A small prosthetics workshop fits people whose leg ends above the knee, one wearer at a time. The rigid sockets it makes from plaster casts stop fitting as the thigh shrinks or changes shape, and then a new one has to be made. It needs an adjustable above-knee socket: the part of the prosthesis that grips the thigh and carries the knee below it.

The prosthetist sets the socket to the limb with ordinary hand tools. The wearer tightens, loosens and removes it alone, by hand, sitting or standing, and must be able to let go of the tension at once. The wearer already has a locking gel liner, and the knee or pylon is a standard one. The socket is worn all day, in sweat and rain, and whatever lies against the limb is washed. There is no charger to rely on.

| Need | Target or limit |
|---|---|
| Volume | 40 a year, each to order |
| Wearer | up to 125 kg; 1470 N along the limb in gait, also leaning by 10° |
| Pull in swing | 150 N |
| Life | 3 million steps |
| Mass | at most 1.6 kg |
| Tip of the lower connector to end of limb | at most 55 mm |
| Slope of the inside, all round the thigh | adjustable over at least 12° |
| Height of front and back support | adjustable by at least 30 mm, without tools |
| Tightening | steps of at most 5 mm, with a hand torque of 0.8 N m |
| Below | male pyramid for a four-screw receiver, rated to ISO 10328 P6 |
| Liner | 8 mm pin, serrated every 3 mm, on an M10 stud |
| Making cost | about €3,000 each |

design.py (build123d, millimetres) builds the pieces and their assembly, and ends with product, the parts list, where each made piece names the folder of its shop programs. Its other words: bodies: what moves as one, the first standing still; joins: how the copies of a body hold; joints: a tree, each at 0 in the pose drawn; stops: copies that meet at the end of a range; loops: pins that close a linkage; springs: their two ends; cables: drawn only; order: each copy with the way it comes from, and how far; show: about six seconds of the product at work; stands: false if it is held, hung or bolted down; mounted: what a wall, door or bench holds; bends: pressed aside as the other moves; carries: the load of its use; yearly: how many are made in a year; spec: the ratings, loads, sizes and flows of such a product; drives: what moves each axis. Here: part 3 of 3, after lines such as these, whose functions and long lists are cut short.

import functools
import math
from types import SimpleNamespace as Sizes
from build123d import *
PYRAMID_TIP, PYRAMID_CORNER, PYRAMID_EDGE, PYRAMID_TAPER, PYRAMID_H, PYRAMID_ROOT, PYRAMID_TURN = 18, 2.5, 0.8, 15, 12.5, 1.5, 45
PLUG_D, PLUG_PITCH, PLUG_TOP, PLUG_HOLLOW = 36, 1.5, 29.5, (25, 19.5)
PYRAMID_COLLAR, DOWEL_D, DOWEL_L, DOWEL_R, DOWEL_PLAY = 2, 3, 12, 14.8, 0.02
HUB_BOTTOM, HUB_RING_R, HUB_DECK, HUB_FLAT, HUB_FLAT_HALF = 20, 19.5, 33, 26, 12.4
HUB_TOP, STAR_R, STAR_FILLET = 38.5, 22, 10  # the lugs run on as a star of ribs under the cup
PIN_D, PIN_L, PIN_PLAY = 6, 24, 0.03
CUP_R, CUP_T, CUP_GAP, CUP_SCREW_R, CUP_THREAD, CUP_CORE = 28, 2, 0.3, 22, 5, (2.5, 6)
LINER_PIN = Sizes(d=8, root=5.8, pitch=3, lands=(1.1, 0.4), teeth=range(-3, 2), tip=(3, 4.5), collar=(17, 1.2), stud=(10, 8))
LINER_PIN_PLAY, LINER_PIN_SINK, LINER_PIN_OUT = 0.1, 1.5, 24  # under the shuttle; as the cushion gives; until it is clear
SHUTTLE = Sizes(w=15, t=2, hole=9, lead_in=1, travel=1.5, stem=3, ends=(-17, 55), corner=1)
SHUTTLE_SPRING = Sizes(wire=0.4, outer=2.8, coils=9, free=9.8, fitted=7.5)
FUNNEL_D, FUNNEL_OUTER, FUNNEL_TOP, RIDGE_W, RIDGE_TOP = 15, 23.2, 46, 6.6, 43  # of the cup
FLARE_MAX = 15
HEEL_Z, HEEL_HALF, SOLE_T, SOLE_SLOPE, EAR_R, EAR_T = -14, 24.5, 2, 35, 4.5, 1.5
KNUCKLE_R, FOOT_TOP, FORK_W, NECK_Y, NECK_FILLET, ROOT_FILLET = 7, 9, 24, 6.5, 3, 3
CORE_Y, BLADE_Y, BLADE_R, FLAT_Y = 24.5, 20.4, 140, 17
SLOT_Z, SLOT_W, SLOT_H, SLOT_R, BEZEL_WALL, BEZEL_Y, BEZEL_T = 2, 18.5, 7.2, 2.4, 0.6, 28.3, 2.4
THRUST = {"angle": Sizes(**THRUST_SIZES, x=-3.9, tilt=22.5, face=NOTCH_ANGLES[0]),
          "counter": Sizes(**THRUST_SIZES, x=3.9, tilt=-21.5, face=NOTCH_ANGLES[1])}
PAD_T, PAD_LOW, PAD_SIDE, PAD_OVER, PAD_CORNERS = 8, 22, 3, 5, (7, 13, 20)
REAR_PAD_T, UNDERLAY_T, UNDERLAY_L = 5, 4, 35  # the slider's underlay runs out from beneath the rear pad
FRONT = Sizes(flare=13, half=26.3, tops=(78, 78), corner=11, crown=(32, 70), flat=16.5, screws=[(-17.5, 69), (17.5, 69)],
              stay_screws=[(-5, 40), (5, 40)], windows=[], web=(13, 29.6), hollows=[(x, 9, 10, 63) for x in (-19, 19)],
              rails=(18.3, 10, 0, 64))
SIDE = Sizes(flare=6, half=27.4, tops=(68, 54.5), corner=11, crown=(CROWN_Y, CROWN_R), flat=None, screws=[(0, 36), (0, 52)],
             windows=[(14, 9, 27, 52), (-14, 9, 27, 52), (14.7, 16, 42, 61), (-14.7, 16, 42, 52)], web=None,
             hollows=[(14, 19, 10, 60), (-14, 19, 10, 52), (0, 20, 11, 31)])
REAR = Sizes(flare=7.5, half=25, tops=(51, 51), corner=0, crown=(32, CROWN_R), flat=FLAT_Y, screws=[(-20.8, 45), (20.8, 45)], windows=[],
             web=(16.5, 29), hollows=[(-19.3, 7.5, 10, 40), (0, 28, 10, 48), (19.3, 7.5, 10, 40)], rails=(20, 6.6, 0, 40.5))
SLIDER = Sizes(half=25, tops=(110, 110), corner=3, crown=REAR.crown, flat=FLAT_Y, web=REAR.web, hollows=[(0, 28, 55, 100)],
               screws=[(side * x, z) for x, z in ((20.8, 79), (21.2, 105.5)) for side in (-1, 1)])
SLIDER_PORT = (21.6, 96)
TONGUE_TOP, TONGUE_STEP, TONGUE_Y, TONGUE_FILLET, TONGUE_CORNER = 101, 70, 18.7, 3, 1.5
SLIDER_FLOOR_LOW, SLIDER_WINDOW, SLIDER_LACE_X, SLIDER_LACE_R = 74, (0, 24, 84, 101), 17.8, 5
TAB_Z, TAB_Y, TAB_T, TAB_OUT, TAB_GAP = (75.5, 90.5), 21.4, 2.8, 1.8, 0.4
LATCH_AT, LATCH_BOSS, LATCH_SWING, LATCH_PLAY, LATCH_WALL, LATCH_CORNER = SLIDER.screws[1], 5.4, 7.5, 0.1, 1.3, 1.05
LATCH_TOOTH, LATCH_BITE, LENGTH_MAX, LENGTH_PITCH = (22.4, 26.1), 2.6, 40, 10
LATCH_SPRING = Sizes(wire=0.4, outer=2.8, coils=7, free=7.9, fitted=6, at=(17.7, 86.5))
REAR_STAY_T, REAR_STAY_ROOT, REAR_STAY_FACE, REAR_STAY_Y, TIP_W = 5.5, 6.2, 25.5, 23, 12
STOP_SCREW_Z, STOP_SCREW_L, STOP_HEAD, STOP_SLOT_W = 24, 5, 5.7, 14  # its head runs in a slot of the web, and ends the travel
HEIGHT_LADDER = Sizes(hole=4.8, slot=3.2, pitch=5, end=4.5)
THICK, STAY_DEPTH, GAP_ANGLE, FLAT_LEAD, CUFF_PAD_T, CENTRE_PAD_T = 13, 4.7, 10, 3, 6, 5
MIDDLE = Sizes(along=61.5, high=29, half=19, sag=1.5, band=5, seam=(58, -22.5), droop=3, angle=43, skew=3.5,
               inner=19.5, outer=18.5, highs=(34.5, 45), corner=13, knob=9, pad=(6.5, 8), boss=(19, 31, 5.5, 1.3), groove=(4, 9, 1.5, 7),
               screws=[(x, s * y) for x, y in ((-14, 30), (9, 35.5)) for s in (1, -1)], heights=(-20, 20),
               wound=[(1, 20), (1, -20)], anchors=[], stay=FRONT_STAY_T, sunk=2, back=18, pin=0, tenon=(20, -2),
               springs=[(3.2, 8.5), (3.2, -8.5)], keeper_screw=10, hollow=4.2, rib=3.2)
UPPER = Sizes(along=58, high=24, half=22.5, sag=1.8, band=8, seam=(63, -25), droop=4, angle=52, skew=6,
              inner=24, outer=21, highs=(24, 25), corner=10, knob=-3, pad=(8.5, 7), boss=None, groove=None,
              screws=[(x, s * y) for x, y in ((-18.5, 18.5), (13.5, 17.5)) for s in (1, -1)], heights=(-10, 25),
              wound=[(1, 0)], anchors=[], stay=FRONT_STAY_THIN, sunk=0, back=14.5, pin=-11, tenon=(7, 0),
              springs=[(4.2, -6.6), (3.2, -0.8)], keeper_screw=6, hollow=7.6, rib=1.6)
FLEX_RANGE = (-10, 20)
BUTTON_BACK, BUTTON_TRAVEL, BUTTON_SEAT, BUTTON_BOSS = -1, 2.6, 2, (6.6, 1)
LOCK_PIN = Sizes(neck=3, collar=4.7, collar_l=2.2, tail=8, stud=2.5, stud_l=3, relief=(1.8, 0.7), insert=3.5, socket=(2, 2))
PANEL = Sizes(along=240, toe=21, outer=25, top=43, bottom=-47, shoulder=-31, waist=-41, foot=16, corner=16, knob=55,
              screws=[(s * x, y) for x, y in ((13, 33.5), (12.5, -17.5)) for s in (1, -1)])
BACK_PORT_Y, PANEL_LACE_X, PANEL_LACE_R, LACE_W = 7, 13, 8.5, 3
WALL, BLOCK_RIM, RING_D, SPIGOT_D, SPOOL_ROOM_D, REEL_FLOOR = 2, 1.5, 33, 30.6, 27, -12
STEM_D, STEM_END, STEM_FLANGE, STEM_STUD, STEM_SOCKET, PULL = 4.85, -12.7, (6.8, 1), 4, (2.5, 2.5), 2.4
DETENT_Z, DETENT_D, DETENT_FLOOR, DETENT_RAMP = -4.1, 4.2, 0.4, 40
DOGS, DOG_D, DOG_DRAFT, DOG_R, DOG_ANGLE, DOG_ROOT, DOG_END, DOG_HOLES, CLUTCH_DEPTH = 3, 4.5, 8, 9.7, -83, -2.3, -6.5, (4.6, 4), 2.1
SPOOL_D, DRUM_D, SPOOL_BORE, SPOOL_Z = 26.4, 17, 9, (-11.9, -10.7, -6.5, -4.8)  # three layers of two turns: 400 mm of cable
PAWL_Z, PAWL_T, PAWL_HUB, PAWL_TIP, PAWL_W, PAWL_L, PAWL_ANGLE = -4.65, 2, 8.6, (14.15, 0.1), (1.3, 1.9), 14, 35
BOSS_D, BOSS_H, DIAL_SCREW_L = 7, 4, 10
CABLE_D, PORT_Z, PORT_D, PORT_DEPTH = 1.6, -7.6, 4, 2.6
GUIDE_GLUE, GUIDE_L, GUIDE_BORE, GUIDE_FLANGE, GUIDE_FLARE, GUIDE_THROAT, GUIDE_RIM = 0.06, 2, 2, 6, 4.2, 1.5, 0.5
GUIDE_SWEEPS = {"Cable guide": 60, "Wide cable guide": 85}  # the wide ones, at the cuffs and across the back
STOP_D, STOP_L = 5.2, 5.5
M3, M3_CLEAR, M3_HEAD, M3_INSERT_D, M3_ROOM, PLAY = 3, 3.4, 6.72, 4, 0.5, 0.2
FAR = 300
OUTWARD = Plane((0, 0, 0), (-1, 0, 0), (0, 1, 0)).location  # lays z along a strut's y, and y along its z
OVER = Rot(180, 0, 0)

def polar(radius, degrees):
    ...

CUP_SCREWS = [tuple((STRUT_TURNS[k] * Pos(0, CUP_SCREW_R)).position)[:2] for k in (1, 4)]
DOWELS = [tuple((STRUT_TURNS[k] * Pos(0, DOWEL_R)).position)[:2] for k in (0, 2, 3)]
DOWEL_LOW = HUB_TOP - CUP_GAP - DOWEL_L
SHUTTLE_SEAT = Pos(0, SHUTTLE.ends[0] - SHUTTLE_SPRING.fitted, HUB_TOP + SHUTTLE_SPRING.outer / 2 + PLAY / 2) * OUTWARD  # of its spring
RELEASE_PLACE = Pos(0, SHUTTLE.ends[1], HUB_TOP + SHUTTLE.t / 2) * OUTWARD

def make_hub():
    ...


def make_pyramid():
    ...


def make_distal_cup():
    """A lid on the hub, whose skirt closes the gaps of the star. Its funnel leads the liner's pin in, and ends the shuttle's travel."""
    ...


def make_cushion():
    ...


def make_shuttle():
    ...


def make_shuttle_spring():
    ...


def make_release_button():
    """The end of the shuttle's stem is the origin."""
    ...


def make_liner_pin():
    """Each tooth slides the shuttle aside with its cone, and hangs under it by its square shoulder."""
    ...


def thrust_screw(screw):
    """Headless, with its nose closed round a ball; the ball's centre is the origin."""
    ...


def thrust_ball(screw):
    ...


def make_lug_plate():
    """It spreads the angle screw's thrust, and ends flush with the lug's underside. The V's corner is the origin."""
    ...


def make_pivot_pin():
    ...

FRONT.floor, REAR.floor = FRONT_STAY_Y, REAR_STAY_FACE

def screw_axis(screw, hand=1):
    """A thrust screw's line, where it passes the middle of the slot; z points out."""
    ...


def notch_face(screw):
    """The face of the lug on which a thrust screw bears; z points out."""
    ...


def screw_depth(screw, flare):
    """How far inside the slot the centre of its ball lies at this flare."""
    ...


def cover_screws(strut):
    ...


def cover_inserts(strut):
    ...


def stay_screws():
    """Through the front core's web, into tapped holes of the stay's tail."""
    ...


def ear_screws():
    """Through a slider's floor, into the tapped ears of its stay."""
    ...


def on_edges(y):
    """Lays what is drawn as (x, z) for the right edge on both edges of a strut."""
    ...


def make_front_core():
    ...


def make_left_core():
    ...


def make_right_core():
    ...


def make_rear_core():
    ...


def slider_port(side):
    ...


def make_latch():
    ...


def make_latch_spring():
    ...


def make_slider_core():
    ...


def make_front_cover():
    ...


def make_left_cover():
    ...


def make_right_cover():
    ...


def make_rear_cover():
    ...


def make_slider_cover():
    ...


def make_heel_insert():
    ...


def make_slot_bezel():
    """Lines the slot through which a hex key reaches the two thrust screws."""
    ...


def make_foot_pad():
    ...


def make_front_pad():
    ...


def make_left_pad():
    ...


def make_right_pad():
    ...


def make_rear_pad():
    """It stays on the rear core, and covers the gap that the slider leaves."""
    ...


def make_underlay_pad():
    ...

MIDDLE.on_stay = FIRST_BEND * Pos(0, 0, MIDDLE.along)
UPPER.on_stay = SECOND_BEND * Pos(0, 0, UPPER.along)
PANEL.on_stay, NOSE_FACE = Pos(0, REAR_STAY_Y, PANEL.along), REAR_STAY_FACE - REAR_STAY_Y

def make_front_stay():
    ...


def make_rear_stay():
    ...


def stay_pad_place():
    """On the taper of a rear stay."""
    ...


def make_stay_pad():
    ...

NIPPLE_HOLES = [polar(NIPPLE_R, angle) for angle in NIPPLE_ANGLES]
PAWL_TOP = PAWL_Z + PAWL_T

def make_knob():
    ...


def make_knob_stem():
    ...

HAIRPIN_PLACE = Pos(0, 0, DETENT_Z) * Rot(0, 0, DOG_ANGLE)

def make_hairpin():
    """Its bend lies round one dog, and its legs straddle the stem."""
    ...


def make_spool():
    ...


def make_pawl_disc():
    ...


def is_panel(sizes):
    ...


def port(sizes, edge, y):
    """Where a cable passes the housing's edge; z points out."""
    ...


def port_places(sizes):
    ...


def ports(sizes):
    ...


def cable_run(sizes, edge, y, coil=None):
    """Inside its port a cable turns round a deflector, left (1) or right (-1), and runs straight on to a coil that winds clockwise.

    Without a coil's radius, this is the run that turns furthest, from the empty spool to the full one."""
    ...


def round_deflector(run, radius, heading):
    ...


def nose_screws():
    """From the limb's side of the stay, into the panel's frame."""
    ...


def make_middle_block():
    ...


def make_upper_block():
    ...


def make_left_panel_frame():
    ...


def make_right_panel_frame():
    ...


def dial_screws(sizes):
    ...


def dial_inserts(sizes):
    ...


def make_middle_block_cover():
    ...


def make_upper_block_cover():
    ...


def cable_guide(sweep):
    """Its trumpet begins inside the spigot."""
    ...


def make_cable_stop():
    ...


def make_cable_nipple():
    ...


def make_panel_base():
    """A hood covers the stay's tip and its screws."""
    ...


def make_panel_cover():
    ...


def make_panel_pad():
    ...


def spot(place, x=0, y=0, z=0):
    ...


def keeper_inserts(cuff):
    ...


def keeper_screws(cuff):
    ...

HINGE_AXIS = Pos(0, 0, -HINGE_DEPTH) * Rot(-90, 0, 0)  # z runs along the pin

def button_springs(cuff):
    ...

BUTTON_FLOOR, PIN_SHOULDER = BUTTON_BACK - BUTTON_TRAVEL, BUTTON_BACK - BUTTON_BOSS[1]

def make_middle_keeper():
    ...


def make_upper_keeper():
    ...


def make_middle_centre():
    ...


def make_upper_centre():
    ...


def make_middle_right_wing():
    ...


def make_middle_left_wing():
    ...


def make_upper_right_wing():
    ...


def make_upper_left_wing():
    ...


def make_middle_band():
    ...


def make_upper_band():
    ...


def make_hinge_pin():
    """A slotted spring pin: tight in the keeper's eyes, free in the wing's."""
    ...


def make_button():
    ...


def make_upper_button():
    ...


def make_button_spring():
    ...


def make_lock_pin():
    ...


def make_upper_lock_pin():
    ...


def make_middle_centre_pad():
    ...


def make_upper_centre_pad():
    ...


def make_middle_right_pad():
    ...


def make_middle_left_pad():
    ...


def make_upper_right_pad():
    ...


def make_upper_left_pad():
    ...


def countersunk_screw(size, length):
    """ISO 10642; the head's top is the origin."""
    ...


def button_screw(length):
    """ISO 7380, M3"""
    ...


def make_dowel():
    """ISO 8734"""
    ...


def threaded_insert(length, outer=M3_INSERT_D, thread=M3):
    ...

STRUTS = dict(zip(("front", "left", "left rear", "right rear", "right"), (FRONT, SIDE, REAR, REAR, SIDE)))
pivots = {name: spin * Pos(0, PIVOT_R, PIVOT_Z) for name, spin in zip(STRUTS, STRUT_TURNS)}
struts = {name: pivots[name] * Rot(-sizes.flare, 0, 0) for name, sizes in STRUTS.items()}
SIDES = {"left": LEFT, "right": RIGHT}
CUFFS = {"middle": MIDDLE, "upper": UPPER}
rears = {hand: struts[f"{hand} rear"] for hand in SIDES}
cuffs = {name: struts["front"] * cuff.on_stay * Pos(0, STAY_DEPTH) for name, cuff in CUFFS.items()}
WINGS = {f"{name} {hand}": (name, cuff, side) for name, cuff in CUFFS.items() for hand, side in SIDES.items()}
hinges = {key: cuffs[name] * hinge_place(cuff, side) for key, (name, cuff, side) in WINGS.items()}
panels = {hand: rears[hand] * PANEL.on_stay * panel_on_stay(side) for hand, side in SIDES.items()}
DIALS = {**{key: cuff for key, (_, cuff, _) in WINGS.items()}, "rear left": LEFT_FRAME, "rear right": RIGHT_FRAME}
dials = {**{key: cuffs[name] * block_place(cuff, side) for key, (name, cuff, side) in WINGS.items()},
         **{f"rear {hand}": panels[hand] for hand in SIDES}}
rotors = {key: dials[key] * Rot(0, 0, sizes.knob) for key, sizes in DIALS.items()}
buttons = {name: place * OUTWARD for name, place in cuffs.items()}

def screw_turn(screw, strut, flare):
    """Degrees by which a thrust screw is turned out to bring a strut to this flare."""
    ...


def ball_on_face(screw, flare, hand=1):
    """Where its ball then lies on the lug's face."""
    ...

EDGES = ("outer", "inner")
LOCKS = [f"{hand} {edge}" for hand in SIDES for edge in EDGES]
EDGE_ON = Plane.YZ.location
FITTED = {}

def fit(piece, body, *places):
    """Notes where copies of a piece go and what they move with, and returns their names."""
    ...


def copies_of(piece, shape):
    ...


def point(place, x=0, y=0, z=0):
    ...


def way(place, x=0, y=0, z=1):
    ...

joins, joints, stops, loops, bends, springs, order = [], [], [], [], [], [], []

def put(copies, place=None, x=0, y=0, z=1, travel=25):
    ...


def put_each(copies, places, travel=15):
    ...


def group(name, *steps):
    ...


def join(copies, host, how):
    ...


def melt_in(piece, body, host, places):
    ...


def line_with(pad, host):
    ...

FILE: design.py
def build_reel(key, body, housing, cover):
    """Spool, hairpin, pawl disc, cover and knob go on from the face, and the stem from behind."""
    sizes, dial, rotor = DIALS[key], dials[key], rotors[key]
    spool = fit("Spool", f"{key} spool", rotor)
    nipples = fit("Cable nipple", f"{key} spool", *[rotor * Pos(x, y, SPOOL_Z[0]) for x, y in NIPPLE_HOLES[:len(sizes.wound)]])
    pawls, hairpin = fit("Pawl disc", f"{key} pawls", rotor), fit("Hairpin", f"{key} pawls", rotor * HAIRPIN_PLACE)
    knob, stem = fit("Knob", f"{key} knob", rotor), fit("Knob stem", f"{key} knob", rotor)
    guide_places = [dial * place for place in ports(sizes)]
    guides = [fit("Cable guide" if is_panel(sizes) and edge == sizes.side else "Wide cable guide", body, place)[0]
              for (edge, _), place in zip(port_places(sizes), guide_places)]
    join(guides, housing, "glue")
    wound = group(f"{key} spool", put(spool), put(nipples, dial))
    lid = group(f"{key} lid", put(cover), *melt_in("Dial insert", body, cover, [dial * place for place in dial_inserts(sizes)]))
    cap = group(f"{key} cap", put(knob), *melt_in("Dial insert", f"{key} knob", knob, [rotor * Pos(0, 0, PAWL_TOP) * OVER]))
    # A dial turns clockwise only, and for as long as its cable lasts; freed by the knob, the spool runs on the housing's post
    joints.extend([
        {"name": f"{key} dial", "type": "hinge", "on": body, "moves": f"{key} pawls", "at": point(dial, z=PAWL_Z), "axis": way(dial, z=-1),
         "holds_by": pawls + housing},
        {"name": f"{key} release", "type": "slide", "on": f"{key} pawls", "moves": f"{key} knob", "at": point(dial, z=DETENT_Z),
         "axis": way(dial), "range": [0, PULL], "holds_by": hairpin + stem},
        {"name": f"{key} payout", "type": "hinge", "on": f"{key} pawls", "moves": f"{key} spool", "at": point(dial, z=PORT_Z),
         "axis": way(dial), "after": {f"{key} release": PULL}, "holds_by": spool + knob}])
    stops.extend([{"joint": f"{key} release", "at": 0, "between": knob + pawls},
                  {"joint": f"{key} release", "at": PULL, "between": stem + housing}])
    bends.extend([pawls + housing, hairpin + stem])
    return [put(housing), *put_each(guides, guide_places), put(wound, dial), put(hairpin, dial), put(pawls, dial), put(lid, dial),
            put(cap, dial), put(stem, dial, z=-1)]


def build_wing(key):
    name, cuff, side = WINGS[key]
    body, dial = f"{key} wing", dials[key]
    segment = fit(f"{key.capitalize()} wing", body, cuffs[name])
    housing, cover = fit(f"{name.capitalize()} block", body, dial), fit(f"{name.capitalize()} block cover", body, dial)
    screws = fit("Dial screw", body, *[dial * place for place in dial_screws(cuff)])
    return segment, group(body, *build_reel(key, body, housing, cover), put(segment, dial, z=-1, travel=40), put(screws, dial, z=-1))


def build_cuff(name):
    """The centre and its keeper close round the front stay, and the wings are pinned to the keeper."""
    cuff, place, face, body, title = CUFFS[name], cuffs[name], buttons[name], f"{name} cuff", name.capitalize()
    centre, plate = fit(f"{title} centre", body, place), fit(f"{title} keeper", body, place)
    cap, stud, screw = {"middle": ("Button", "Lock pin", "Long keeper screw"),
                        "upper": ("Upper button", "Upper lock pin", "Keeper screw")}[name]
    cap, pin = fit(cap, f"{name} button", face), fit(stud, f"{name} button", face * Pos(0, cuff.pin))
    coils = fit("Button spring", body, *[face * Pos(x, y, BUTTON_FLOOR) for x, y in button_springs(cuff)])
    pad = fit(f"{title} centre pad", body, face * Pos(0, 0, -cuff.back))
    line_with(pad, plate)
    knob = group(f"{name} button", put(cap),
                 *melt_in("Button insert", f"{name} button", cap, [face * Pos(0, cuff.pin, PIN_SHOULDER) * OVER]))
    sides = [hinges[f"{name} {hand}"] for hand in SIDES]
    shell = group(f"{name} centre", put(centre),
                  *melt_in("Dial insert", body, centre, [hinge * at for hinge in sides for at in keeper_inserts(cuff)]))
    steps = [put(shell, face), put(plate, face, z=-1),
             *[put(fit(screw, body, *[hinge * at for at in keeper_screws(cuff)]), hinge, z=-1) for hinge in sides],
             put(coils, face), put(knob, face), put(pin, face, z=-1)]
    pads = [put(pad, face, z=-1)]
    for (hand, side), hinge in zip(SIDES.items(), sides):
        key = f"{name} {hand}"
        segment, built = build_wing(key)
        band, pintle = fit(f"{title} band", body, hinge * EDGE_ON), fit("Hinge pin", body, hinge * HINGE_AXIS)
        join(band, centre, "glue")
        join(pintle, plate, "press")
        steps += [put(built, hinge, 1, 0, 0, 60), put(pintle, hinge, 0, -side, 0, 55), put(band, hinge)]
        lining = fit(f"{key.capitalize()} pad", f"{key} wing", place)
        line_with(lining, segment)
        pads.append(put(lining, hinge, z=-1))
        joints.append({"name": f"{key} flex", "type": "hinge", "on": body, "moves": f"{key} wing", "at": point(hinge * HINGE_AXIS),
                       "axis": way(hinge * HINGE_AXIS), "range": list(FLEX_RANGE), "holds_by": "load"})
    (low, high), beyond = cuff.heights, (HEIGHT_LADDER.hole - LOCK_PIN.neck) / 2
    joints.extend([
        {"name": f"{name} height", "type": "slide", "on": "front strut", "moves": body,
         "at": point(face, 0, cuff.pin, -STAY_DEPTH - cuff.stay / 2), "axis": way(place), "range": [low - beyond, high + beyond],
         "after": {f"{name} button": BUTTON_TRAVEL}, "holds_by": pin + ["Front stay-1"]},
        {"name": f"{name} button", "type": "slide", "on": body, "moves": f"{name} button", "at": point(face, 0, cuff.pin, BUTTON_BACK),
         "axis": way(face, z=-1), "range": [0, BUTTON_TRAVEL]}])
    stops.append({"joint": f"{name} button", "at": BUTTON_TRAVEL, "between": cap + centre})
    for coil, (x, y) in zip(coils, button_springs(cuff)):
        springs.append({"copy": coil, "from": [body, point(face, x, y, BUTTON_FLOOR)],
                        "to": [f"{name} button", point(face, x, y, BUTTON_SEAT)]})
    return steps + pads


def build_slider(hand, rear_stay):
    """The upper half of a rear strut is screwed to the stay, and so is the panel's frame."""
    place, panel, body, key = rears[hand], panels[hand], f"{hand} slider", f"rear {hand}"
    core, cover = fit("Slider core", body, place), fit("Slider cover", body, place)
    eye = place * slider_port(-SIDES[hand])
    guide = fit("Cable guide", body, eye)
    join(guide, core, "glue")
    shell = group(f"{hand} slider cover", put(cover), *melt_in("Cover insert", body, cover, [place * at for at in cover_inserts(SLIDER)]))
    clamps = fit("Dial screw", body, *[place * at for at in ear_screws()])
    screws = fit("Dial screw", body, *[place * at for at in cover_screws(SLIDER)])
    frame, base, lid = fit(f"{hand.capitalize()} panel frame", body, panel), fit("Panel base", body, panel), fit("Panel cover", body, panel)
    anchors = fit("Cable stop", body, *[anchor * Pos(0, 0, -WALL) for anchor in panel_anchors(hand)])
    built = group(f"{hand} panel", *build_reel(key, body, frame, lid), put(anchors, panel, z=-1), put(rear_stay, panel, z=-1),
                  put(fit("Nose screw", body, *[place * PANEL.on_stay * at for at in nose_screws()]), place, 0, -1, 0),
                  put(base, panel, z=-1), put(fit("Dial screw", body, *[panel * at for at in dial_screws(PANEL)]), panel, z=-1))
    underlay = fit("Underlay pad", body, place * Pos(0, FLAT_Y, SLIDER_FLOOR_LOW + UNDERLAY_L / 2) * OUTWARD)
    stay_pad = fit("Stay pad", body, place * stay_pad_place())
    panel_pad = fit("Panel pad", body, panel)
    for pad, host in ((underlay, core), (stay_pad, rear_stay), (panel_pad, base)):
        line_with(pad, host)
    slider = group(body, put(built), put(core, place, 0, -1, 0), put(guide, eye), put(clamps, place, 0, -1, 0),
                   put(panel_pad, panel, z=-1), put(stay_pad, place, 0, -1, 0))
    return slider, core, [put(shell, place, 0, 1, 0), put(screws, place, 0, -1, 0), put(underlay, place, 0, -1, 0)]


def panel_anchors(hand):
    """The ports for the cables from the upper cuff and from the other panel."""
    frame = DIALS[f"rear {hand}"]
    return [panels[hand] * port(frame, *at) for at in frame.anchors]


def build_latch(hand, edge, place, slider_core, core):
    """It is laid on its boss, and its spring into its slit; the slider's cover keeps both in."""
    key, slider, (seat, z) = f"{hand} {edge} lock", f"{hand} slider", LATCH_SPRING.at
    latch, coil = fit("Latch", key, place), fit("Latch spring", slider, place * Pos(seat, z) * Rot(0, 90, 0))
    joints.append({"name": key, "type": "hinge", "on": slider, "moves": key, "at": point(place, *LATCH_AT), "axis": way(place),
                   "range": [0, LATCH_SWING]})
    stops.extend([{"joint": key, "at": 0, "between": latch + core}, {"joint": key, "at": LATCH_SWING, "between": latch + slider_core}])
    springs.append({"copy": coil[0], "from": [slider, point(place, seat, z)], "to": [key, point(place, seat + LATCH_SPRING.fitted, z)]})
    return latch + coil


def build_telescope(hand, core):
    """The stay slides down into the rear core's channel, whose web and lips take its bending; the latches take only its thrust."""
    place, body, strip = rears[hand], f"{hand} rear strut", fit("Rear stay", f"{hand} slider", rears[hand])
    slider, slider_core, last = build_slider(hand, strip)
    latches, coils = map(list, zip(*[build_latch(hand, edge, place * at, slider_core, core)
                                     for edge, at in zip(EDGES[::-SIDES[hand]], on_edges((TAB_Y + CORE_Y) / 2))]))
    stop = fit("Stop screw", f"{hand} slider", place * Pos(0, REAR_STAY_FACE, STOP_SCREW_Z) * OUTWARD)
    joints.append({"name": f"{hand} length", "type": "slide", "on": body, "moves": f"{hand} slider",
                   "at": point(place, 0, REAR_STAY_Y, TONGUE_STEP), "axis": way(place), "range": [0, LENGTH_MAX],
                   "after": {f"{hand} {edge} lock": LATCH_SWING for edge in EDGES}, "holds_by": latches[:1] + core})
    stops.extend([{"joint": f"{hand} length", "at": 0, "between": slider_core + core},
                  {"joint": f"{hand} length", "at": LENGTH_MAX, "between": stop + core}])
    return [put(slider, place, travel=TONGUE_TOP), *[put(pieces, place, 0, 1, 0) for pieces in (stop, latches, coils)], *last]


def build_thrust_screw(name, kind):
    """To change the flare, one screw is slackened and the other follows it."""
    sizes, screw, hand, key = STRUTS[name], THRUST[kind], -1 if name == "right" else 1, f"{name} {kind}"
    place = struts[name] * screw_axis(screw, hand) * Pos(0, 0, -screw_depth(screw, sizes.flare))
    centre = ball_on_face(screw, sizes.flare, hand)
    seat = pivots[name] * notch_face(screw) * Pos(centre)
    body, ball = fit(f"{kind.capitalize()} screw", f"{key} screw", place), fit(f"{kind.capitalize()} ball", f"{key} ball", seat)
    joints.extend([
        {"name": f"{key} screw", "type": "screw", "on": f"{name} strut", "moves": f"{key} screw", "at": point(place, z=screw.length / 2),
         "axis": way(place), "pitch": screw.pitch, "range": sorted(screw_turn(screw, sizes, flare) for flare in (0, FLARE_MAX))},
        {"name": f"{key} ball", "type": "slide", "on": "hub", "moves": f"{key} ball", "at": point(seat), "axis": way(seat, 0, 1, 0),
         "range": sorted(round(ball_on_face(screw, flare).Y - centre.Y, 2) for flare in (0, FLARE_MAX))}])
    loops.append({"between": [f"{key} ball", f"{key} screw"], "type": "ball", "at": point(seat)})
    return ball, put(body + ball, place, travel=30)


def build_strut(name):
    """The core is pinned to its lug, and the cover then slides up over the pin."""
    sizes, place, body = STRUTS[name], struts[name], f"{name} strut"
    title = "Rear" if sizes is REAR else name.capitalize()
    core, cover = fit(f"{title} core", body, place), fit(f"{title} cover", body, place)
    heel, bezel = fit("Heel insert", body, place * Pos(0, 0, HEEL_Z)), fit("Slot bezel", body, place * Pos(0, BEZEL_Y, SLOT_Z) * OUTWARD)
    join(heel + bezel, cover, "glue")
    shell = group(f"{name} cover", put(cover), *melt_in("Cover insert", body, cover, [place * at for at in cover_inserts(sizes)]),
                  put(heel, place, z=-1), put(bezel, place, 0, 1, 0))
    (ball, first), (_, second) = [build_thrust_screw(name, kind) for kind in THRUST]
    seat = pivots[name] * notch_face(THRUST["angle"])
    plate = fit("Lug plate", "hub", seat)
    join(plate, ["Hub-1"], "glue")
    joints.append({"name": f"{name} flare", "type": "hinge", "on": "hub", "moves": body, "at": point(place), "axis": way(place, -1, 0, 0),
                   "range": [-sizes.flare, FLARE_MAX - sizes.flare], "holds_by": ball + plate})
    inner, linings = [], [(fit("Foot pad", body, place * Pos(0, 0, FOOT_TOP)), core)]
    if sizes is REAR:
        inner = build_telescope(name.split()[0], core)
        underlay = fit("Underlay pad", body, place * Pos(0, FLAT_Y, PAD_LOW + UNDERLAY_L / 2) * OUTWARD)
        linings += [(underlay, core), (fit("Rear pad", body, place * Pos(0, FLAT_Y - UNDERLAY_T) * OUTWARD), underlay)]
    else:
        linings.append((fit(f"{title} pad", body, place * Pos(0, sizes.flat) * OUTWARD if sizes.flat else place), core))
    if sizes is FRONT:
        inner = [put(fit("Front stay", body, place), place, 0, -1, 0),
                 put(fit("Stay screw", body, *[place * at for at in stay_screws()]), place, 0, 1, 0)]
    pin = fit("Pivot pin", body, place * Pos(-PIN_L / 2, 0, 0) * Rot(0, 90, 0))
    screws = fit("Dial screw" if sizes is REAR else "Cover screw", body, *[place * at for at in cover_screws(sizes)])
    for pad, host in linings:
        line_with(pad, host)

    def move(x=0, y=0, z=0):
        return [round(value, 3) for value in spot(place, x, y, z) - place.position]

    cheek = -1 if name == "right rear" else 1  # no pin goes in from the gap of the release button
    return [put(plate, seat, travel=15), put(group(body, put(core), *inner), pivots[name], 0, 1, 0, 60), first, second,
            {"put": pin, "path": [move(x=cheek * (PIN_L + 1)), [0, 0, -60]]}, {"put": shell, "path": [move(z=-20), move(y=60)]},
            put(screws, place, 0, -1, 0), *[put(pad, place, 0, -1, 0.1, 15) for pad, _ in linings]]


def build_liner_lock(cup):
    """The shuttle slides under the hub's lips from behind; the cup then shuts it and its spring in."""
    bed, out = Pos(0, 0, HUB_TOP), Pos(0, 0, FUNNEL_TOP)
    shuttle, cap = fit("Shuttle", "shuttle", bed), fit("Release button", "shuttle", RELEASE_PLACE)
    coil, pin = fit("Shuttle spring", "hub", SHUTTLE_SEAT), fit("Liner pin", "liner", Location())
    join(cap, shuttle, "glue")
    joints.extend([
        {"name": "liner lock", "type": "slide", "on": "hub", "moves": "shuttle", "at": point(bed, z=SHUTTLE.t / 2),
         "axis": way(bed, 0, -1, 0), "range": [0, SHUTTLE.travel]},
        {"name": "liner pin", "type": "slide", "on": "hub", "moves": "liner", "at": point(bed), "axis": way(bed),
         "range": [-LINER_PIN_SINK, LINER_PIN_OUT], "comes_out": True, "after": {"liner lock": SHUTTLE.travel}, "holds_by": shuttle + pin}])
    stops.extend([*[{"joint": "liner lock", "at": at, "between": shuttle + cup} for at in (0, SHUTTLE.travel)],
                  {"joint": "liner pin", "at": -LINER_PIN_SINK, "between": pin + cup}])
    springs.append({"copy": coil[0], "from": ["hub", point(SHUTTLE_SEAT)], "to": ["shuttle", point(SHUTTLE_SEAT, z=SHUTTLE_SPRING.fitted)]})
    slide = group("shuttle", put(shuttle), put(cap, RELEASE_PLACE))
    return ([put(slide, RELEASE_PLACE, travel=FAR / 4), put(coil, out)],
            put(pin, out, travel=2 * LINER_PIN_OUT) | {"aside": {copy: [0, -SHUTTLE.travel, 0] for copy in shuttle + cap}})


hub, pyramid, top = fit("Hub", "hub", Location()), fit("Pyramid", "hub", Rot(0, 0, PYRAMID_TURN)), Pos(0, 0, HUB_TOP + CUP_T)
cup, cushion = fit("Distal cup", "hub", Location()), fit("Cushion", "hub", top)
line_with(cushion, cup)
lock_steps, donning = build_liner_lock(cup)
# Screws that are tightened once are secured with medium thread locker
last_steps = [put(hub), put(pyramid, top, z=-1), put(fit("Dowel", "hub", *[Pos(x, y, DOWEL_LOW) for x, y in DOWELS]), top),
              *lock_steps, put(cup, top), put(fit("Cover screw", "hub", *[top * Pos(x, y) for x, y in CUP_SCREWS]), top)]
for strut_name in ("left", "right", "front", "left rear", "right rear"):
    last_steps += build_strut(strut_name)
for cuff_name in CUFFS:
    last_steps += build_cuff(cuff_name)
order += [*last_steps, put(cushion, top), donning]

# There is no supply, motor or board: hands work everything. Each cable is 1.2 mm 7x49 stainless rope, coated to 1.6 mm. It is cut
# to one length for all wearers, and threaded and given its ends in the workshop before the panel's base goes on; a spool holds all
# that the ranges ask. From a soldered nipple in a spool it runs round a deflector, through a guide and round the thigh:
# an upper dial's to a crimped stop behind the panel's upper port, and a rear dial's across the back to a stop in the other panel.
# A middle dial winds both ends of one lace, which slides through the panel's lower port, down beside the stay and out of the
# slider's port, so that its two spans pull alike at any height and length. A gel liner keeps the cables off the skin
BOWS = {"upper": ((112, -10, 321), (0, 1, 0)), "panel": ((85, -9, 221), (-0.15, 0.8, 0.6)), "slider": ((87, -6, 151), (-0.1, 0.95, -0.3)),
        "back": ((0, 112, 264), (-1, 0, 0))}


def from_spool(key, at, bow, side):
    """From a spool to the middle of a span. The turns on the spool are left out"""
    sizes, level = DIALS[key], dials[key] * Pos(0, 0, PORT_Z)
    body = f"{key.split()[1]} slider" if is_panel(sizes) else f"{key} wing"
    run, eye = cable_run(sizes, *at, DRUM_D / 2 + 1.5 * CABLE_D), dials[key] * port(sizes, *at)
    bend, back = round_deflector(run, run.radius + 0.1, run.heading), way(level, *polar(-1, run.heading), 0)
    (bx, by, bz), (dx, dy, dz) = bow
    return [[body, point(level, *(bend + Vector(polar(run.length, run.heading)))), back], [body, point(level, *bend), back],
            [body, point(eye, z=-WALL), way(eye)], [body, point(eye, z=GUIDE_FLARE), way(eye)],
            [body, [-side * bx, by, bz], [-side * dx, dy, dz]]]


def into_port(body, eye, depth):
    return [[body, point(eye, z=z), way(eye, z=-1)] for z in (GUIDE_FLARE, -depth)]


def backward(route):
    return [[body, at, [-value for value in heading]] for body, at, heading in reversed(route)]


routes = []
for hand, side in SIDES.items():
    other, slider, frame = "right" if hand == "left" else "left", f"{hand} slider", DIALS[f"rear {hand}"]
    (high, low), ((x, y, z), across), level = MIDDLE.wound[::-side], BOWS["back"], panels[hand] * Pos(side * PANEL_LACE_X, 0, PORT_Z)
    beside = rears[hand] * Pos(-side * SLIDER_LACE_X, SLIDER_PORT[0])
    routes += [
        from_spool(f"upper {hand}", UPPER.wound[0], BOWS["upper"], side) + into_port(slider, panel_anchors(hand)[0], WALL + STOP_L),
        from_spool(f"rear {hand}", frame.wound[0], ((x, y, z + side * BACK_PORT_Y), across), side)
        + into_port(f"{other} slider", panel_anchors(other)[1], WALL + STOP_L),
        from_spool(f"middle {hand}", high, BOWS["panel"], side)
        + into_port(slider, panels[hand] * port(frame, *frame.lace), PANEL.outer - PANEL_LACE_X - PANEL_LACE_R)
        + [[slider, point(level, y=y), way(level, 0, -1, 0)] for y in (frame.lace[1] - PANEL_LACE_R, PANEL.bottom)]
        + [[slider, point(beside, z=z), way(beside, z=-1)] for z in (SLIDER.tops[0], SLIDER_PORT[1] + SLIDER_LACE_R)]
        + backward(from_spool(f"middle {hand}", low, BOWS["slider"], side) + into_port(slider, rears[hand] * slider_port(-side),
                                                                                         SLIDER.half - SLIDER_LACE_X - SLIDER_LACE_R))]
cables = [{"d": CABLE_D, "finish": "black plastic", "through": route} for route in routes]

if __name__ == "__main__":
    assembly = Compound(children=[
        *copies_of("Hub", make_hub()),  # Hub
        *copies_of("Pyramid", make_pyramid()),  # Pyramid
        *copies_of("Dowel", make_dowel()),  # Dowel
        *copies_of("Pivot pin", make_pivot_pin()),  # Pivot pin
        *copies_of("Lug plate", make_lug_plate()),  # Lug plate
        *copies_of("Distal cup", make_distal_cup()),  # Distal cup
        *copies_of("Cushion", make_cushion()),  # Cushion
        *copies_of("Shuttle", make_shuttle()),  # Shuttle
        *copies_of("Shuttle spring", make_shuttle_spring()),  # Shuttle spring
        *copies_of("Release button", make_release_button()),  # Release button
        *copies_of("Liner pin", make_liner_pin()),  # Liner pin
        *copies_of("Angle screw", thrust_screw(THRUST["angle"])),  # Angle screw
        *copies_of("Angle ball", thrust_ball(THRUST["angle"])),  # Angle ball
        *copies_of("Counter screw", thrust_screw(THRUST["counter"])),  # Counter screw
        *copies_of("Counter ball", thrust_ball(THRUST["counter"])),  # Counter ball
        *copies_of("Front core", make_front_core()),  # Front core
        *copies_of("Left core", make_left_core()),  # Left core
        *copies_of("Right core", make_right_core()),  # Right core
        *copies_of("Rear core", make_rear_core()),  # Rear core
        *copies_of("Front cover", make_front_cover()),  # Front cover
        *copies_of("Left cover", make_left_cover()),  # Left cover
        *copies_of("Right cover", make_right_cover()),  # Right cover
        *copies_of("Rear cover", make_rear_cover()),  # Rear cover
        *copies_of("Cover insert", threaded_insert(3)),  # Cover insert
        *copies_of("Cover screw", countersunk_screw(M3, 6)),  # Cover screw
        *copies_of("Stay screw", countersunk_screw(M3, 8)),  # Stay screw
        *copies_of("Heel insert", make_heel_insert()),  # Heel insert
        *copies_of("Slot bezel", make_slot_bezel()),  # Slot bezel
        *copies_of("Foot pad", make_foot_pad()),  # Foot pad
        *copies_of("Front pad", make_front_pad()),  # Front pad
        *copies_of("Left pad", make_left_pad()),  # Left pad
        *copies_of("Right pad", make_right_pad()),  # Right pad
        *copies_of("Rear pad", make_rear_pad()),  # Rear pad
        *copies_of("Underlay pad", make_underlay_pad()),  # Underlay pad
        *copies_of("Front stay", make_front_stay()),  # Front stay
        *copies_of("Rear stay", make_rear_stay()),  # Rear stay
        *copies_of("Stay pad", make_stay_pad()),  # Stay pad
        *copies_of("Stop screw", button_screw(STOP_SCREW_L)),  # Stop screw
        *copies_of("Latch", make_latch()),  # Latch
        *copies_of("Latch spring", make_latch_spring()),  # Latch spring
        *copies_of("Slider core", make_slider_core()),  # Slider core
        *copies_of("Slider cover", make_slider_cover()),  # Slider cover
        *copies_of("Left panel frame", make_left_panel_frame()),  # Left panel frame
        *copies_of("Right panel frame", make_right_panel_frame()),  # Right panel frame
        *copies_of("Nose screw", button_screw(10)),  # Nose screw
        *copies_of("Panel base", make_panel_base()),  # Panel base
        *copies_of("Panel cover", make_panel_cover()),  # Panel cover
        *copies_of("Panel pad", make_panel_pad()),  # Panel pad
        *copies_of("Middle centre", make_middle_centre()),  # Middle centre
        *copies_of("Upper centre", make_upper_centre()),  # Upper centre
        *copies_of("Middle keeper", make_middle_keeper()),  # Middle keeper
        *copies_of("Upper keeper", make_upper_keeper()),  # Upper keeper
        *copies_of("Keeper screw", button_screw(UPPER.keeper_screw)),  # Keeper screw
        *copies_of("Long keeper screw", button_screw(MIDDLE.keeper_screw)),  # Long keeper screw
        *copies_of("Button", make_button()),  # Button
        *copies_of("Upper button", make_upper_button()),  # Upper button
        *copies_of("Button insert", threaded_insert(LOCK_PIN.stud_l, LOCK_PIN.insert, LOCK_PIN.stud)),  # Button insert
        *copies_of("Button spring", make_button_spring()),  # Button spring
        *copies_of("Lock pin", make_lock_pin()),  # Lock pin
        *copies_of("Upper lock pin", make_upper_lock_pin()),  # Upper lock pin
        *copies_of("Middle band", make_middle_band()),  # Middle band
        *copies_of("Upper band", make_upper_band()),  # Upper band
        *copies_of("Hinge pin", make_hinge_pin()),  # Hinge pin
        *copies_of("Middle left wing", make_middle_left_wing()),  # Middle left wing
        *copies_of("Middle right wing", make_middle_right_wing()),  # Middle right wing
        *copies_of("Upper left wing", make_upper_left_wing()),  # Upper left wing
        *copies_of("Upper right wing", make_upper_right_wing()),  # Upper right wing
        *copies_of("Middle block", make_middle_block()),  # Middle block
        *copies_of("Upper block", make_upper_block()),  # Upper block
        *copies_of("Middle block cover", make_middle_block_cover()),  # Middle block cover
        *copies_of("Upper block cover", make_upper_block_cover()),  # Upper block cover
        *copies_of("Dial insert", threaded_insert(4)),  # Dial insert
        *copies_of("Dial screw", countersunk_screw(M3, DIAL_SCREW_L)),  # Dial screw
        *copies_of("Middle centre pad", make_middle_centre_pad()),  # Middle centre pad
        *copies_of("Upper centre pad", make_upper_centre_pad()),  # Upper centre pad
        *copies_of("Middle left pad", make_middle_left_pad()),  # Middle left pad
        *copies_of("Middle right pad", make_middle_right_pad()),  # Middle right pad
        *copies_of("Upper left pad", make_upper_left_pad()),  # Upper left pad
        *copies_of("Upper right pad", make_upper_right_pad()),  # Upper right pad
        *copies_of("Knob", make_knob()),  # Knob
        *copies_of("Pawl disc", make_pawl_disc()),  # Pawl disc
        *copies_of("Spool", make_spool()),  # Spool
        *copies_of("Knob stem", make_knob_stem()),  # Knob stem
        *copies_of("Hairpin", make_hairpin()),  # Hairpin
        *copies_of("Cable nipple", make_cable_nipple()),  # Cable nipple
        *copies_of("Cable guide", cable_guide(GUIDE_SWEEPS["Cable guide"])),  # Cable guide
        *copies_of("Wide cable guide", cable_guide(GUIDE_SWEEPS["Wide cable guide"])),  # Wide cable guide
        *copies_of("Cable stop", make_cable_stop()),  # Cable stop
    ])

WHITE, ORANGE, BLACK = "#e9e7de plastic", "#f24a16 plastic", "#1d1d1f plastic"
MADE = {
    ("aluminium 7075-T6", "#c9cbce anodised aluminium"): ["Hub", "Front core", "Left core", "Right core", "Rear core", "Slider core", "Latch"],
    ("aluminium 7075-T6", "#26252d anodised aluminium"): ["Front stay", "Rear stay"],
    ("aluminium 6061-T6", "#c9cbce anodised aluminium"): ["Middle block", "Upper block", "Left panel frame", "Right panel frame", "Slot bezel"],
    ("stainless steel 420", "stainless steel"): ["Knob stem", "Lock pin", "Upper lock pin", "Shuttle"],
    ("hardened stainless steel 420", "stainless steel"): ["Lug plate"],
    ("stainless steel 304", "stainless steel"): ["Button spring", "Latch spring", "Shuttle spring"],
    ("stainless spring steel 301", "stainless steel"): ["Hairpin"],
    ("acetal (POM)", "white plastic"): ["Spool", "Pawl disc"],
    ("PA12", WHITE): ["Front cover", "Left cover", "Right cover", "Rear cover", "Slider cover", "Panel base", "Panel cover",
                      *[f"{cuff} {piece}" for cuff in ("Middle", "Upper")
                        for piece in ("centre", "keeper", "left wing", "right wing", "block cover")]],
    ("PA12", ORANGE): ["Knob", "Button", "Upper button", "Heel insert", "Release button"],
    ("PA12", BLACK): ["Distal cup"],
    ("foam", "black rubber"): [piece for piece in FITTED if piece.endswith(" pad")] + ["Cushion", "Middle band", "Upper band"],
}
STAINLESS = {"Cover screw": "ISO10642 M3x6", "Stay screw": "ISO10642 M3x8", "Dial screw": f"ISO10642 M3x{DIAL_SCREW_L}",
             "Nose screw": "ISO7380 M3x10", "Stop screw": f"ISO7380 M3x{STOP_SCREW_L}",
             "Keeper screw": f"ISO7380 M3x{UPPER.keeper_screw}", "Long keeper screw": f"ISO7380 M3x{MIDDLE.keeper_screw}"}


def male_thread(d, pitch, low, high):
    return {"threads": [{"male": True, "d": d, "pitch": pitch, "from": [0, 0, round(low, 2)], "to": [0, 0, round(high, 2)]}]}


def thrust_unit(screw, grams):
    return {"bought": f"ball-ended thrust screw M{screw.d} x {screw.length}, headless, flat-faced ball, stainless, with locking patch",
            "material": "hardened stainless steel 420", "finish": "stainless steel", "grams": grams}


BOUGHT = {
    "Pyramid": {"bought": "prosthetic male pyramid adapter with collar and M36 x 1.5 thread, titanium, ISO 10328 P6 (125 kg)",
                "material": "titanium grade 5", "finish": "#d0d2d6 titanium", "grams": 54,
                **male_thread(PLUG_D, PLUG_PITCH, HUB_BOTTOM, PLUG_TOP)},
    "Liner pin": {"bought": f"ratchet pin of a locking gel liner, {LINER_PIN.d} mm, serrated at {LINER_PIN.pitch} mm, M10 stud, stainless",
                  "material": "hardened stainless steel 420", "finish": "stainless steel", "grams": 15,
                  "prop": True},
    "Dowel": {"bought": f"hardened dowel pin {DOWEL_D} m6 x {DOWEL_L}, stainless, ISO 8734", "material": "hardened stainless steel 420",
              "finish": "stainless steel", "grams": 0.67},
    "Pivot pin": {"bought": "hardened and ground pin 6 e7 x 24, stainless", "material": "hardened stainless steel 420",
                  "finish": "stainless steel", "grams": 5.2},
    **{f"{kind.capitalize()} screw": thrust_unit(screw, 3) | male_thread(screw.d, screw.pitch, 1, screw.length - screw.ball / 10)
       for kind, screw in THRUST.items()},
    **{f"{kind.capitalize()} ball": thrust_unit(screw, 0.6) for kind, screw in THRUST.items()},
    **{piece: {"bought": name, "material": "stainless steel", "finish": "stainless steel"} for piece, name in STAINLESS.items()},
    "Cover insert": {"bought": "INSERT M3x3"}, "Dial insert": {"bought": "INSERT M3x4"}, "Button insert": {"bought": "INSERT M2.5x3"},
    "Hinge pin": {"bought": "slotted spring pin ISO 13337 3 x 40, light duty, stainless", "material": "stainless spring steel 301",
                  "finish": "stainless steel", "grams": 0.75, "flexible": True},
    **{piece: {"bought": f"ceramic trumpet wire guide, bore {GUIDE_BORE}, {PORT_D} outside, flare R{GUIDE_FLARE} through {sweep} degrees",
               "material": "alumina ceramic", "finish": "black plastic", "grams": grams}
       for (piece, sweep), grams in zip(GUIDE_SWEEPS.items(), (0.3, 0.55))},
    "Cable stop": {"bought": "crimp stop sleeve for 1.2 mm wire rope, stainless", "material": "stainless steel",
                   "finish": "stainless steel", "grams": 0.83},
    "Cable nipple": {"bought": "barrel nipple 3 x 7 for 1.2 mm wire rope, brass", "material": "brass", "finish": "brass", "grams": 0.35},
}
pieces = {piece: {"folder": piece.lower().replace(" ", "_"), "material": material, "finish": finish}
          for (material, finish), names in MADE.items() for piece in names}
pieces["Pawl disc"]["flexible"] = pieces["Hairpin"]["flexible"] = True
bodies = {"hub": []}
for piece, copies in FITTED.items():
    for number, (body, _) in enumerate(copies, 1):
        bodies.setdefault(body, []).append(f"{piece}-{number}")


def each(names, joint, value):
    return {f"{name} {joint}": value for name in names}


def locks(undone):
    return (each(LOCKS, "lock", undone * LATCH_SWING) | each(CUFFS, "button", undone * BUTTON_TRAVEL)
            | each(DIALS, "release", undone * PULL) | {"liner lock": undone * SHUTTLE.travel})


def flares(flare_of):
    return {f"{name} angle screw": screw_turn(THRUST["angle"], sizes, flare_of(sizes)) for name, sizes in STRUTS.items()}


opened = flares(lambda sizes: FLARE_MAX - 0.5) | each(SIDES, "length", 3 * LENGTH_PITCH) | {"liner pin": LINER_PIN_OUT}
opened |= each(CUFFS, "height", 3 * HEIGHT_LADDER.pitch) | each(WINGS, "flex", FLEX_RANGE[0]) | each(DIALS, "payout", 2 * 360 / DOGS)
fitted = flares(lambda sizes: sizes.flare - 2) | each(SIDES, "length", LENGTH_PITCH) | {"liner pin": 0}
fitted |= each(CUFFS, "height", HEIGHT_LADDER.pitch) | each(WINGS, "flex", 0)
show = [{"move": flares(lambda sizes: sizes.flare) | locks(1), "seconds": 0.6}, {"move": opened, "seconds": 1.6},
        {"move": fitted, "seconds": 1.4}, {"move": fitted | locks(0), "seconds": 0.6},
        {"move": fitted | each(DIALS, "dial", 180) | each(WINGS, "flex", 10), "seconds": 1.8}]


def copies(*pieces):
    return [f"{piece}-{k + 1}" for piece in pieces for k in range(len(FITTED[piece]))]


FROM_THE_HUB = ["flare", "screw", "ball", "length", "lock", "pin", "height", "button", "flex", "dial", "release", "payout"]
WEARER = 1470  # newtons: the pyramid's class of 125 kg, in gait. The loads on struts and cuffs are this wearer's, leaning by 10 degrees
SWING = 150  # newtons with which the prosthesis hangs on the liner's pin
# The laced walls bear the weight; the end of the limb takes a quarter of it, on the bowl of cushion and foot pads
BEARING = [(0.25, ["Cushion", "Foot pad"]), (0.35, ["Front pad", "Left pad", "Right pad", "Rear pad"]),
           (0.4, ["Middle centre pad", "Upper centre pad", "Panel pad"])]

product = {
    "name": "Adjustable above-knee socket",
    "yearly": 40,
    "pieces": pieces | BOUGHT,
    "bodies": bodies,
    "joins": joins,
    "joints": sorted(joints, key=lambda joint: FROM_THE_HUB.index(joint["name"].split()[-1])),
    "drives": [],  # the socket is passive: every axis is set by hand
    "stops": stops,
    "loops": loops,
    "bends": bends[-2:],
    "springs": springs,
    "cables": cables,
    "order": order,
    "show": show,
    "stands": False,
    "mounted": ["Pyramid-1"],
    "carries": [{"on": copies(*pads), "newtons": share * WEARER} for share, pads in BEARING],
    "spec": {"grams": 1250,
             "loads": [{"on": "Front core-1", "newtons": 735, "way": way(struts["front"], 0, 1, 0),
                        "at": point(struts["front"], 0, FRONT.flat, FRONT.tops[0] - 4)},
                       {"on": "Upper keeper-1", "newtons": 212, "way": way(cuffs["upper"], 0, 1, 0),
                        "at": point(cuffs["upper"], y=-UPPER.back)},
                       {"on": "Middle keeper-1", "newtons": 379, "way": way(cuffs["middle"], 0, 1, 0),
                        "at": point(cuffs["middle"], y=-MIDDLE.back)},
                       {"on": "Left panel frame-1", "newtons": 176, "way": way(rears["left"], 0, 1, 0),
                        "at": point(panels["left"], z=-THICK)},
                       {"on": "Distal cup-1", "newtons": WEARER, "way": [0, 0, -1]},
                       {"on": "Slider core-1", "newtons": 531, "way": way(rears["left"], 0, 1, 0),
                        "at": point(rears["left"], 0, FLAT_Y, (REAR.tops[0] + SLIDER.tops[0]) / 2)},
                       {"on": "Left core-1", "newtons": 540, "way": way(struts["left"], 0, 1, 0),
                        "at": point(struts["left"], 0, BLADE_Y, SIDE.tops[1])},
                       {"on": "Liner pin-1", "newtons": SWING, "way": [0, 0, 1]},
                       {"on": "Middle centre-1", "newtons": 300, "way": way(cuffs["middle"], z=-1)},
                       {"joint": "middle left dial", "newton_metres": 0.8}]},
}
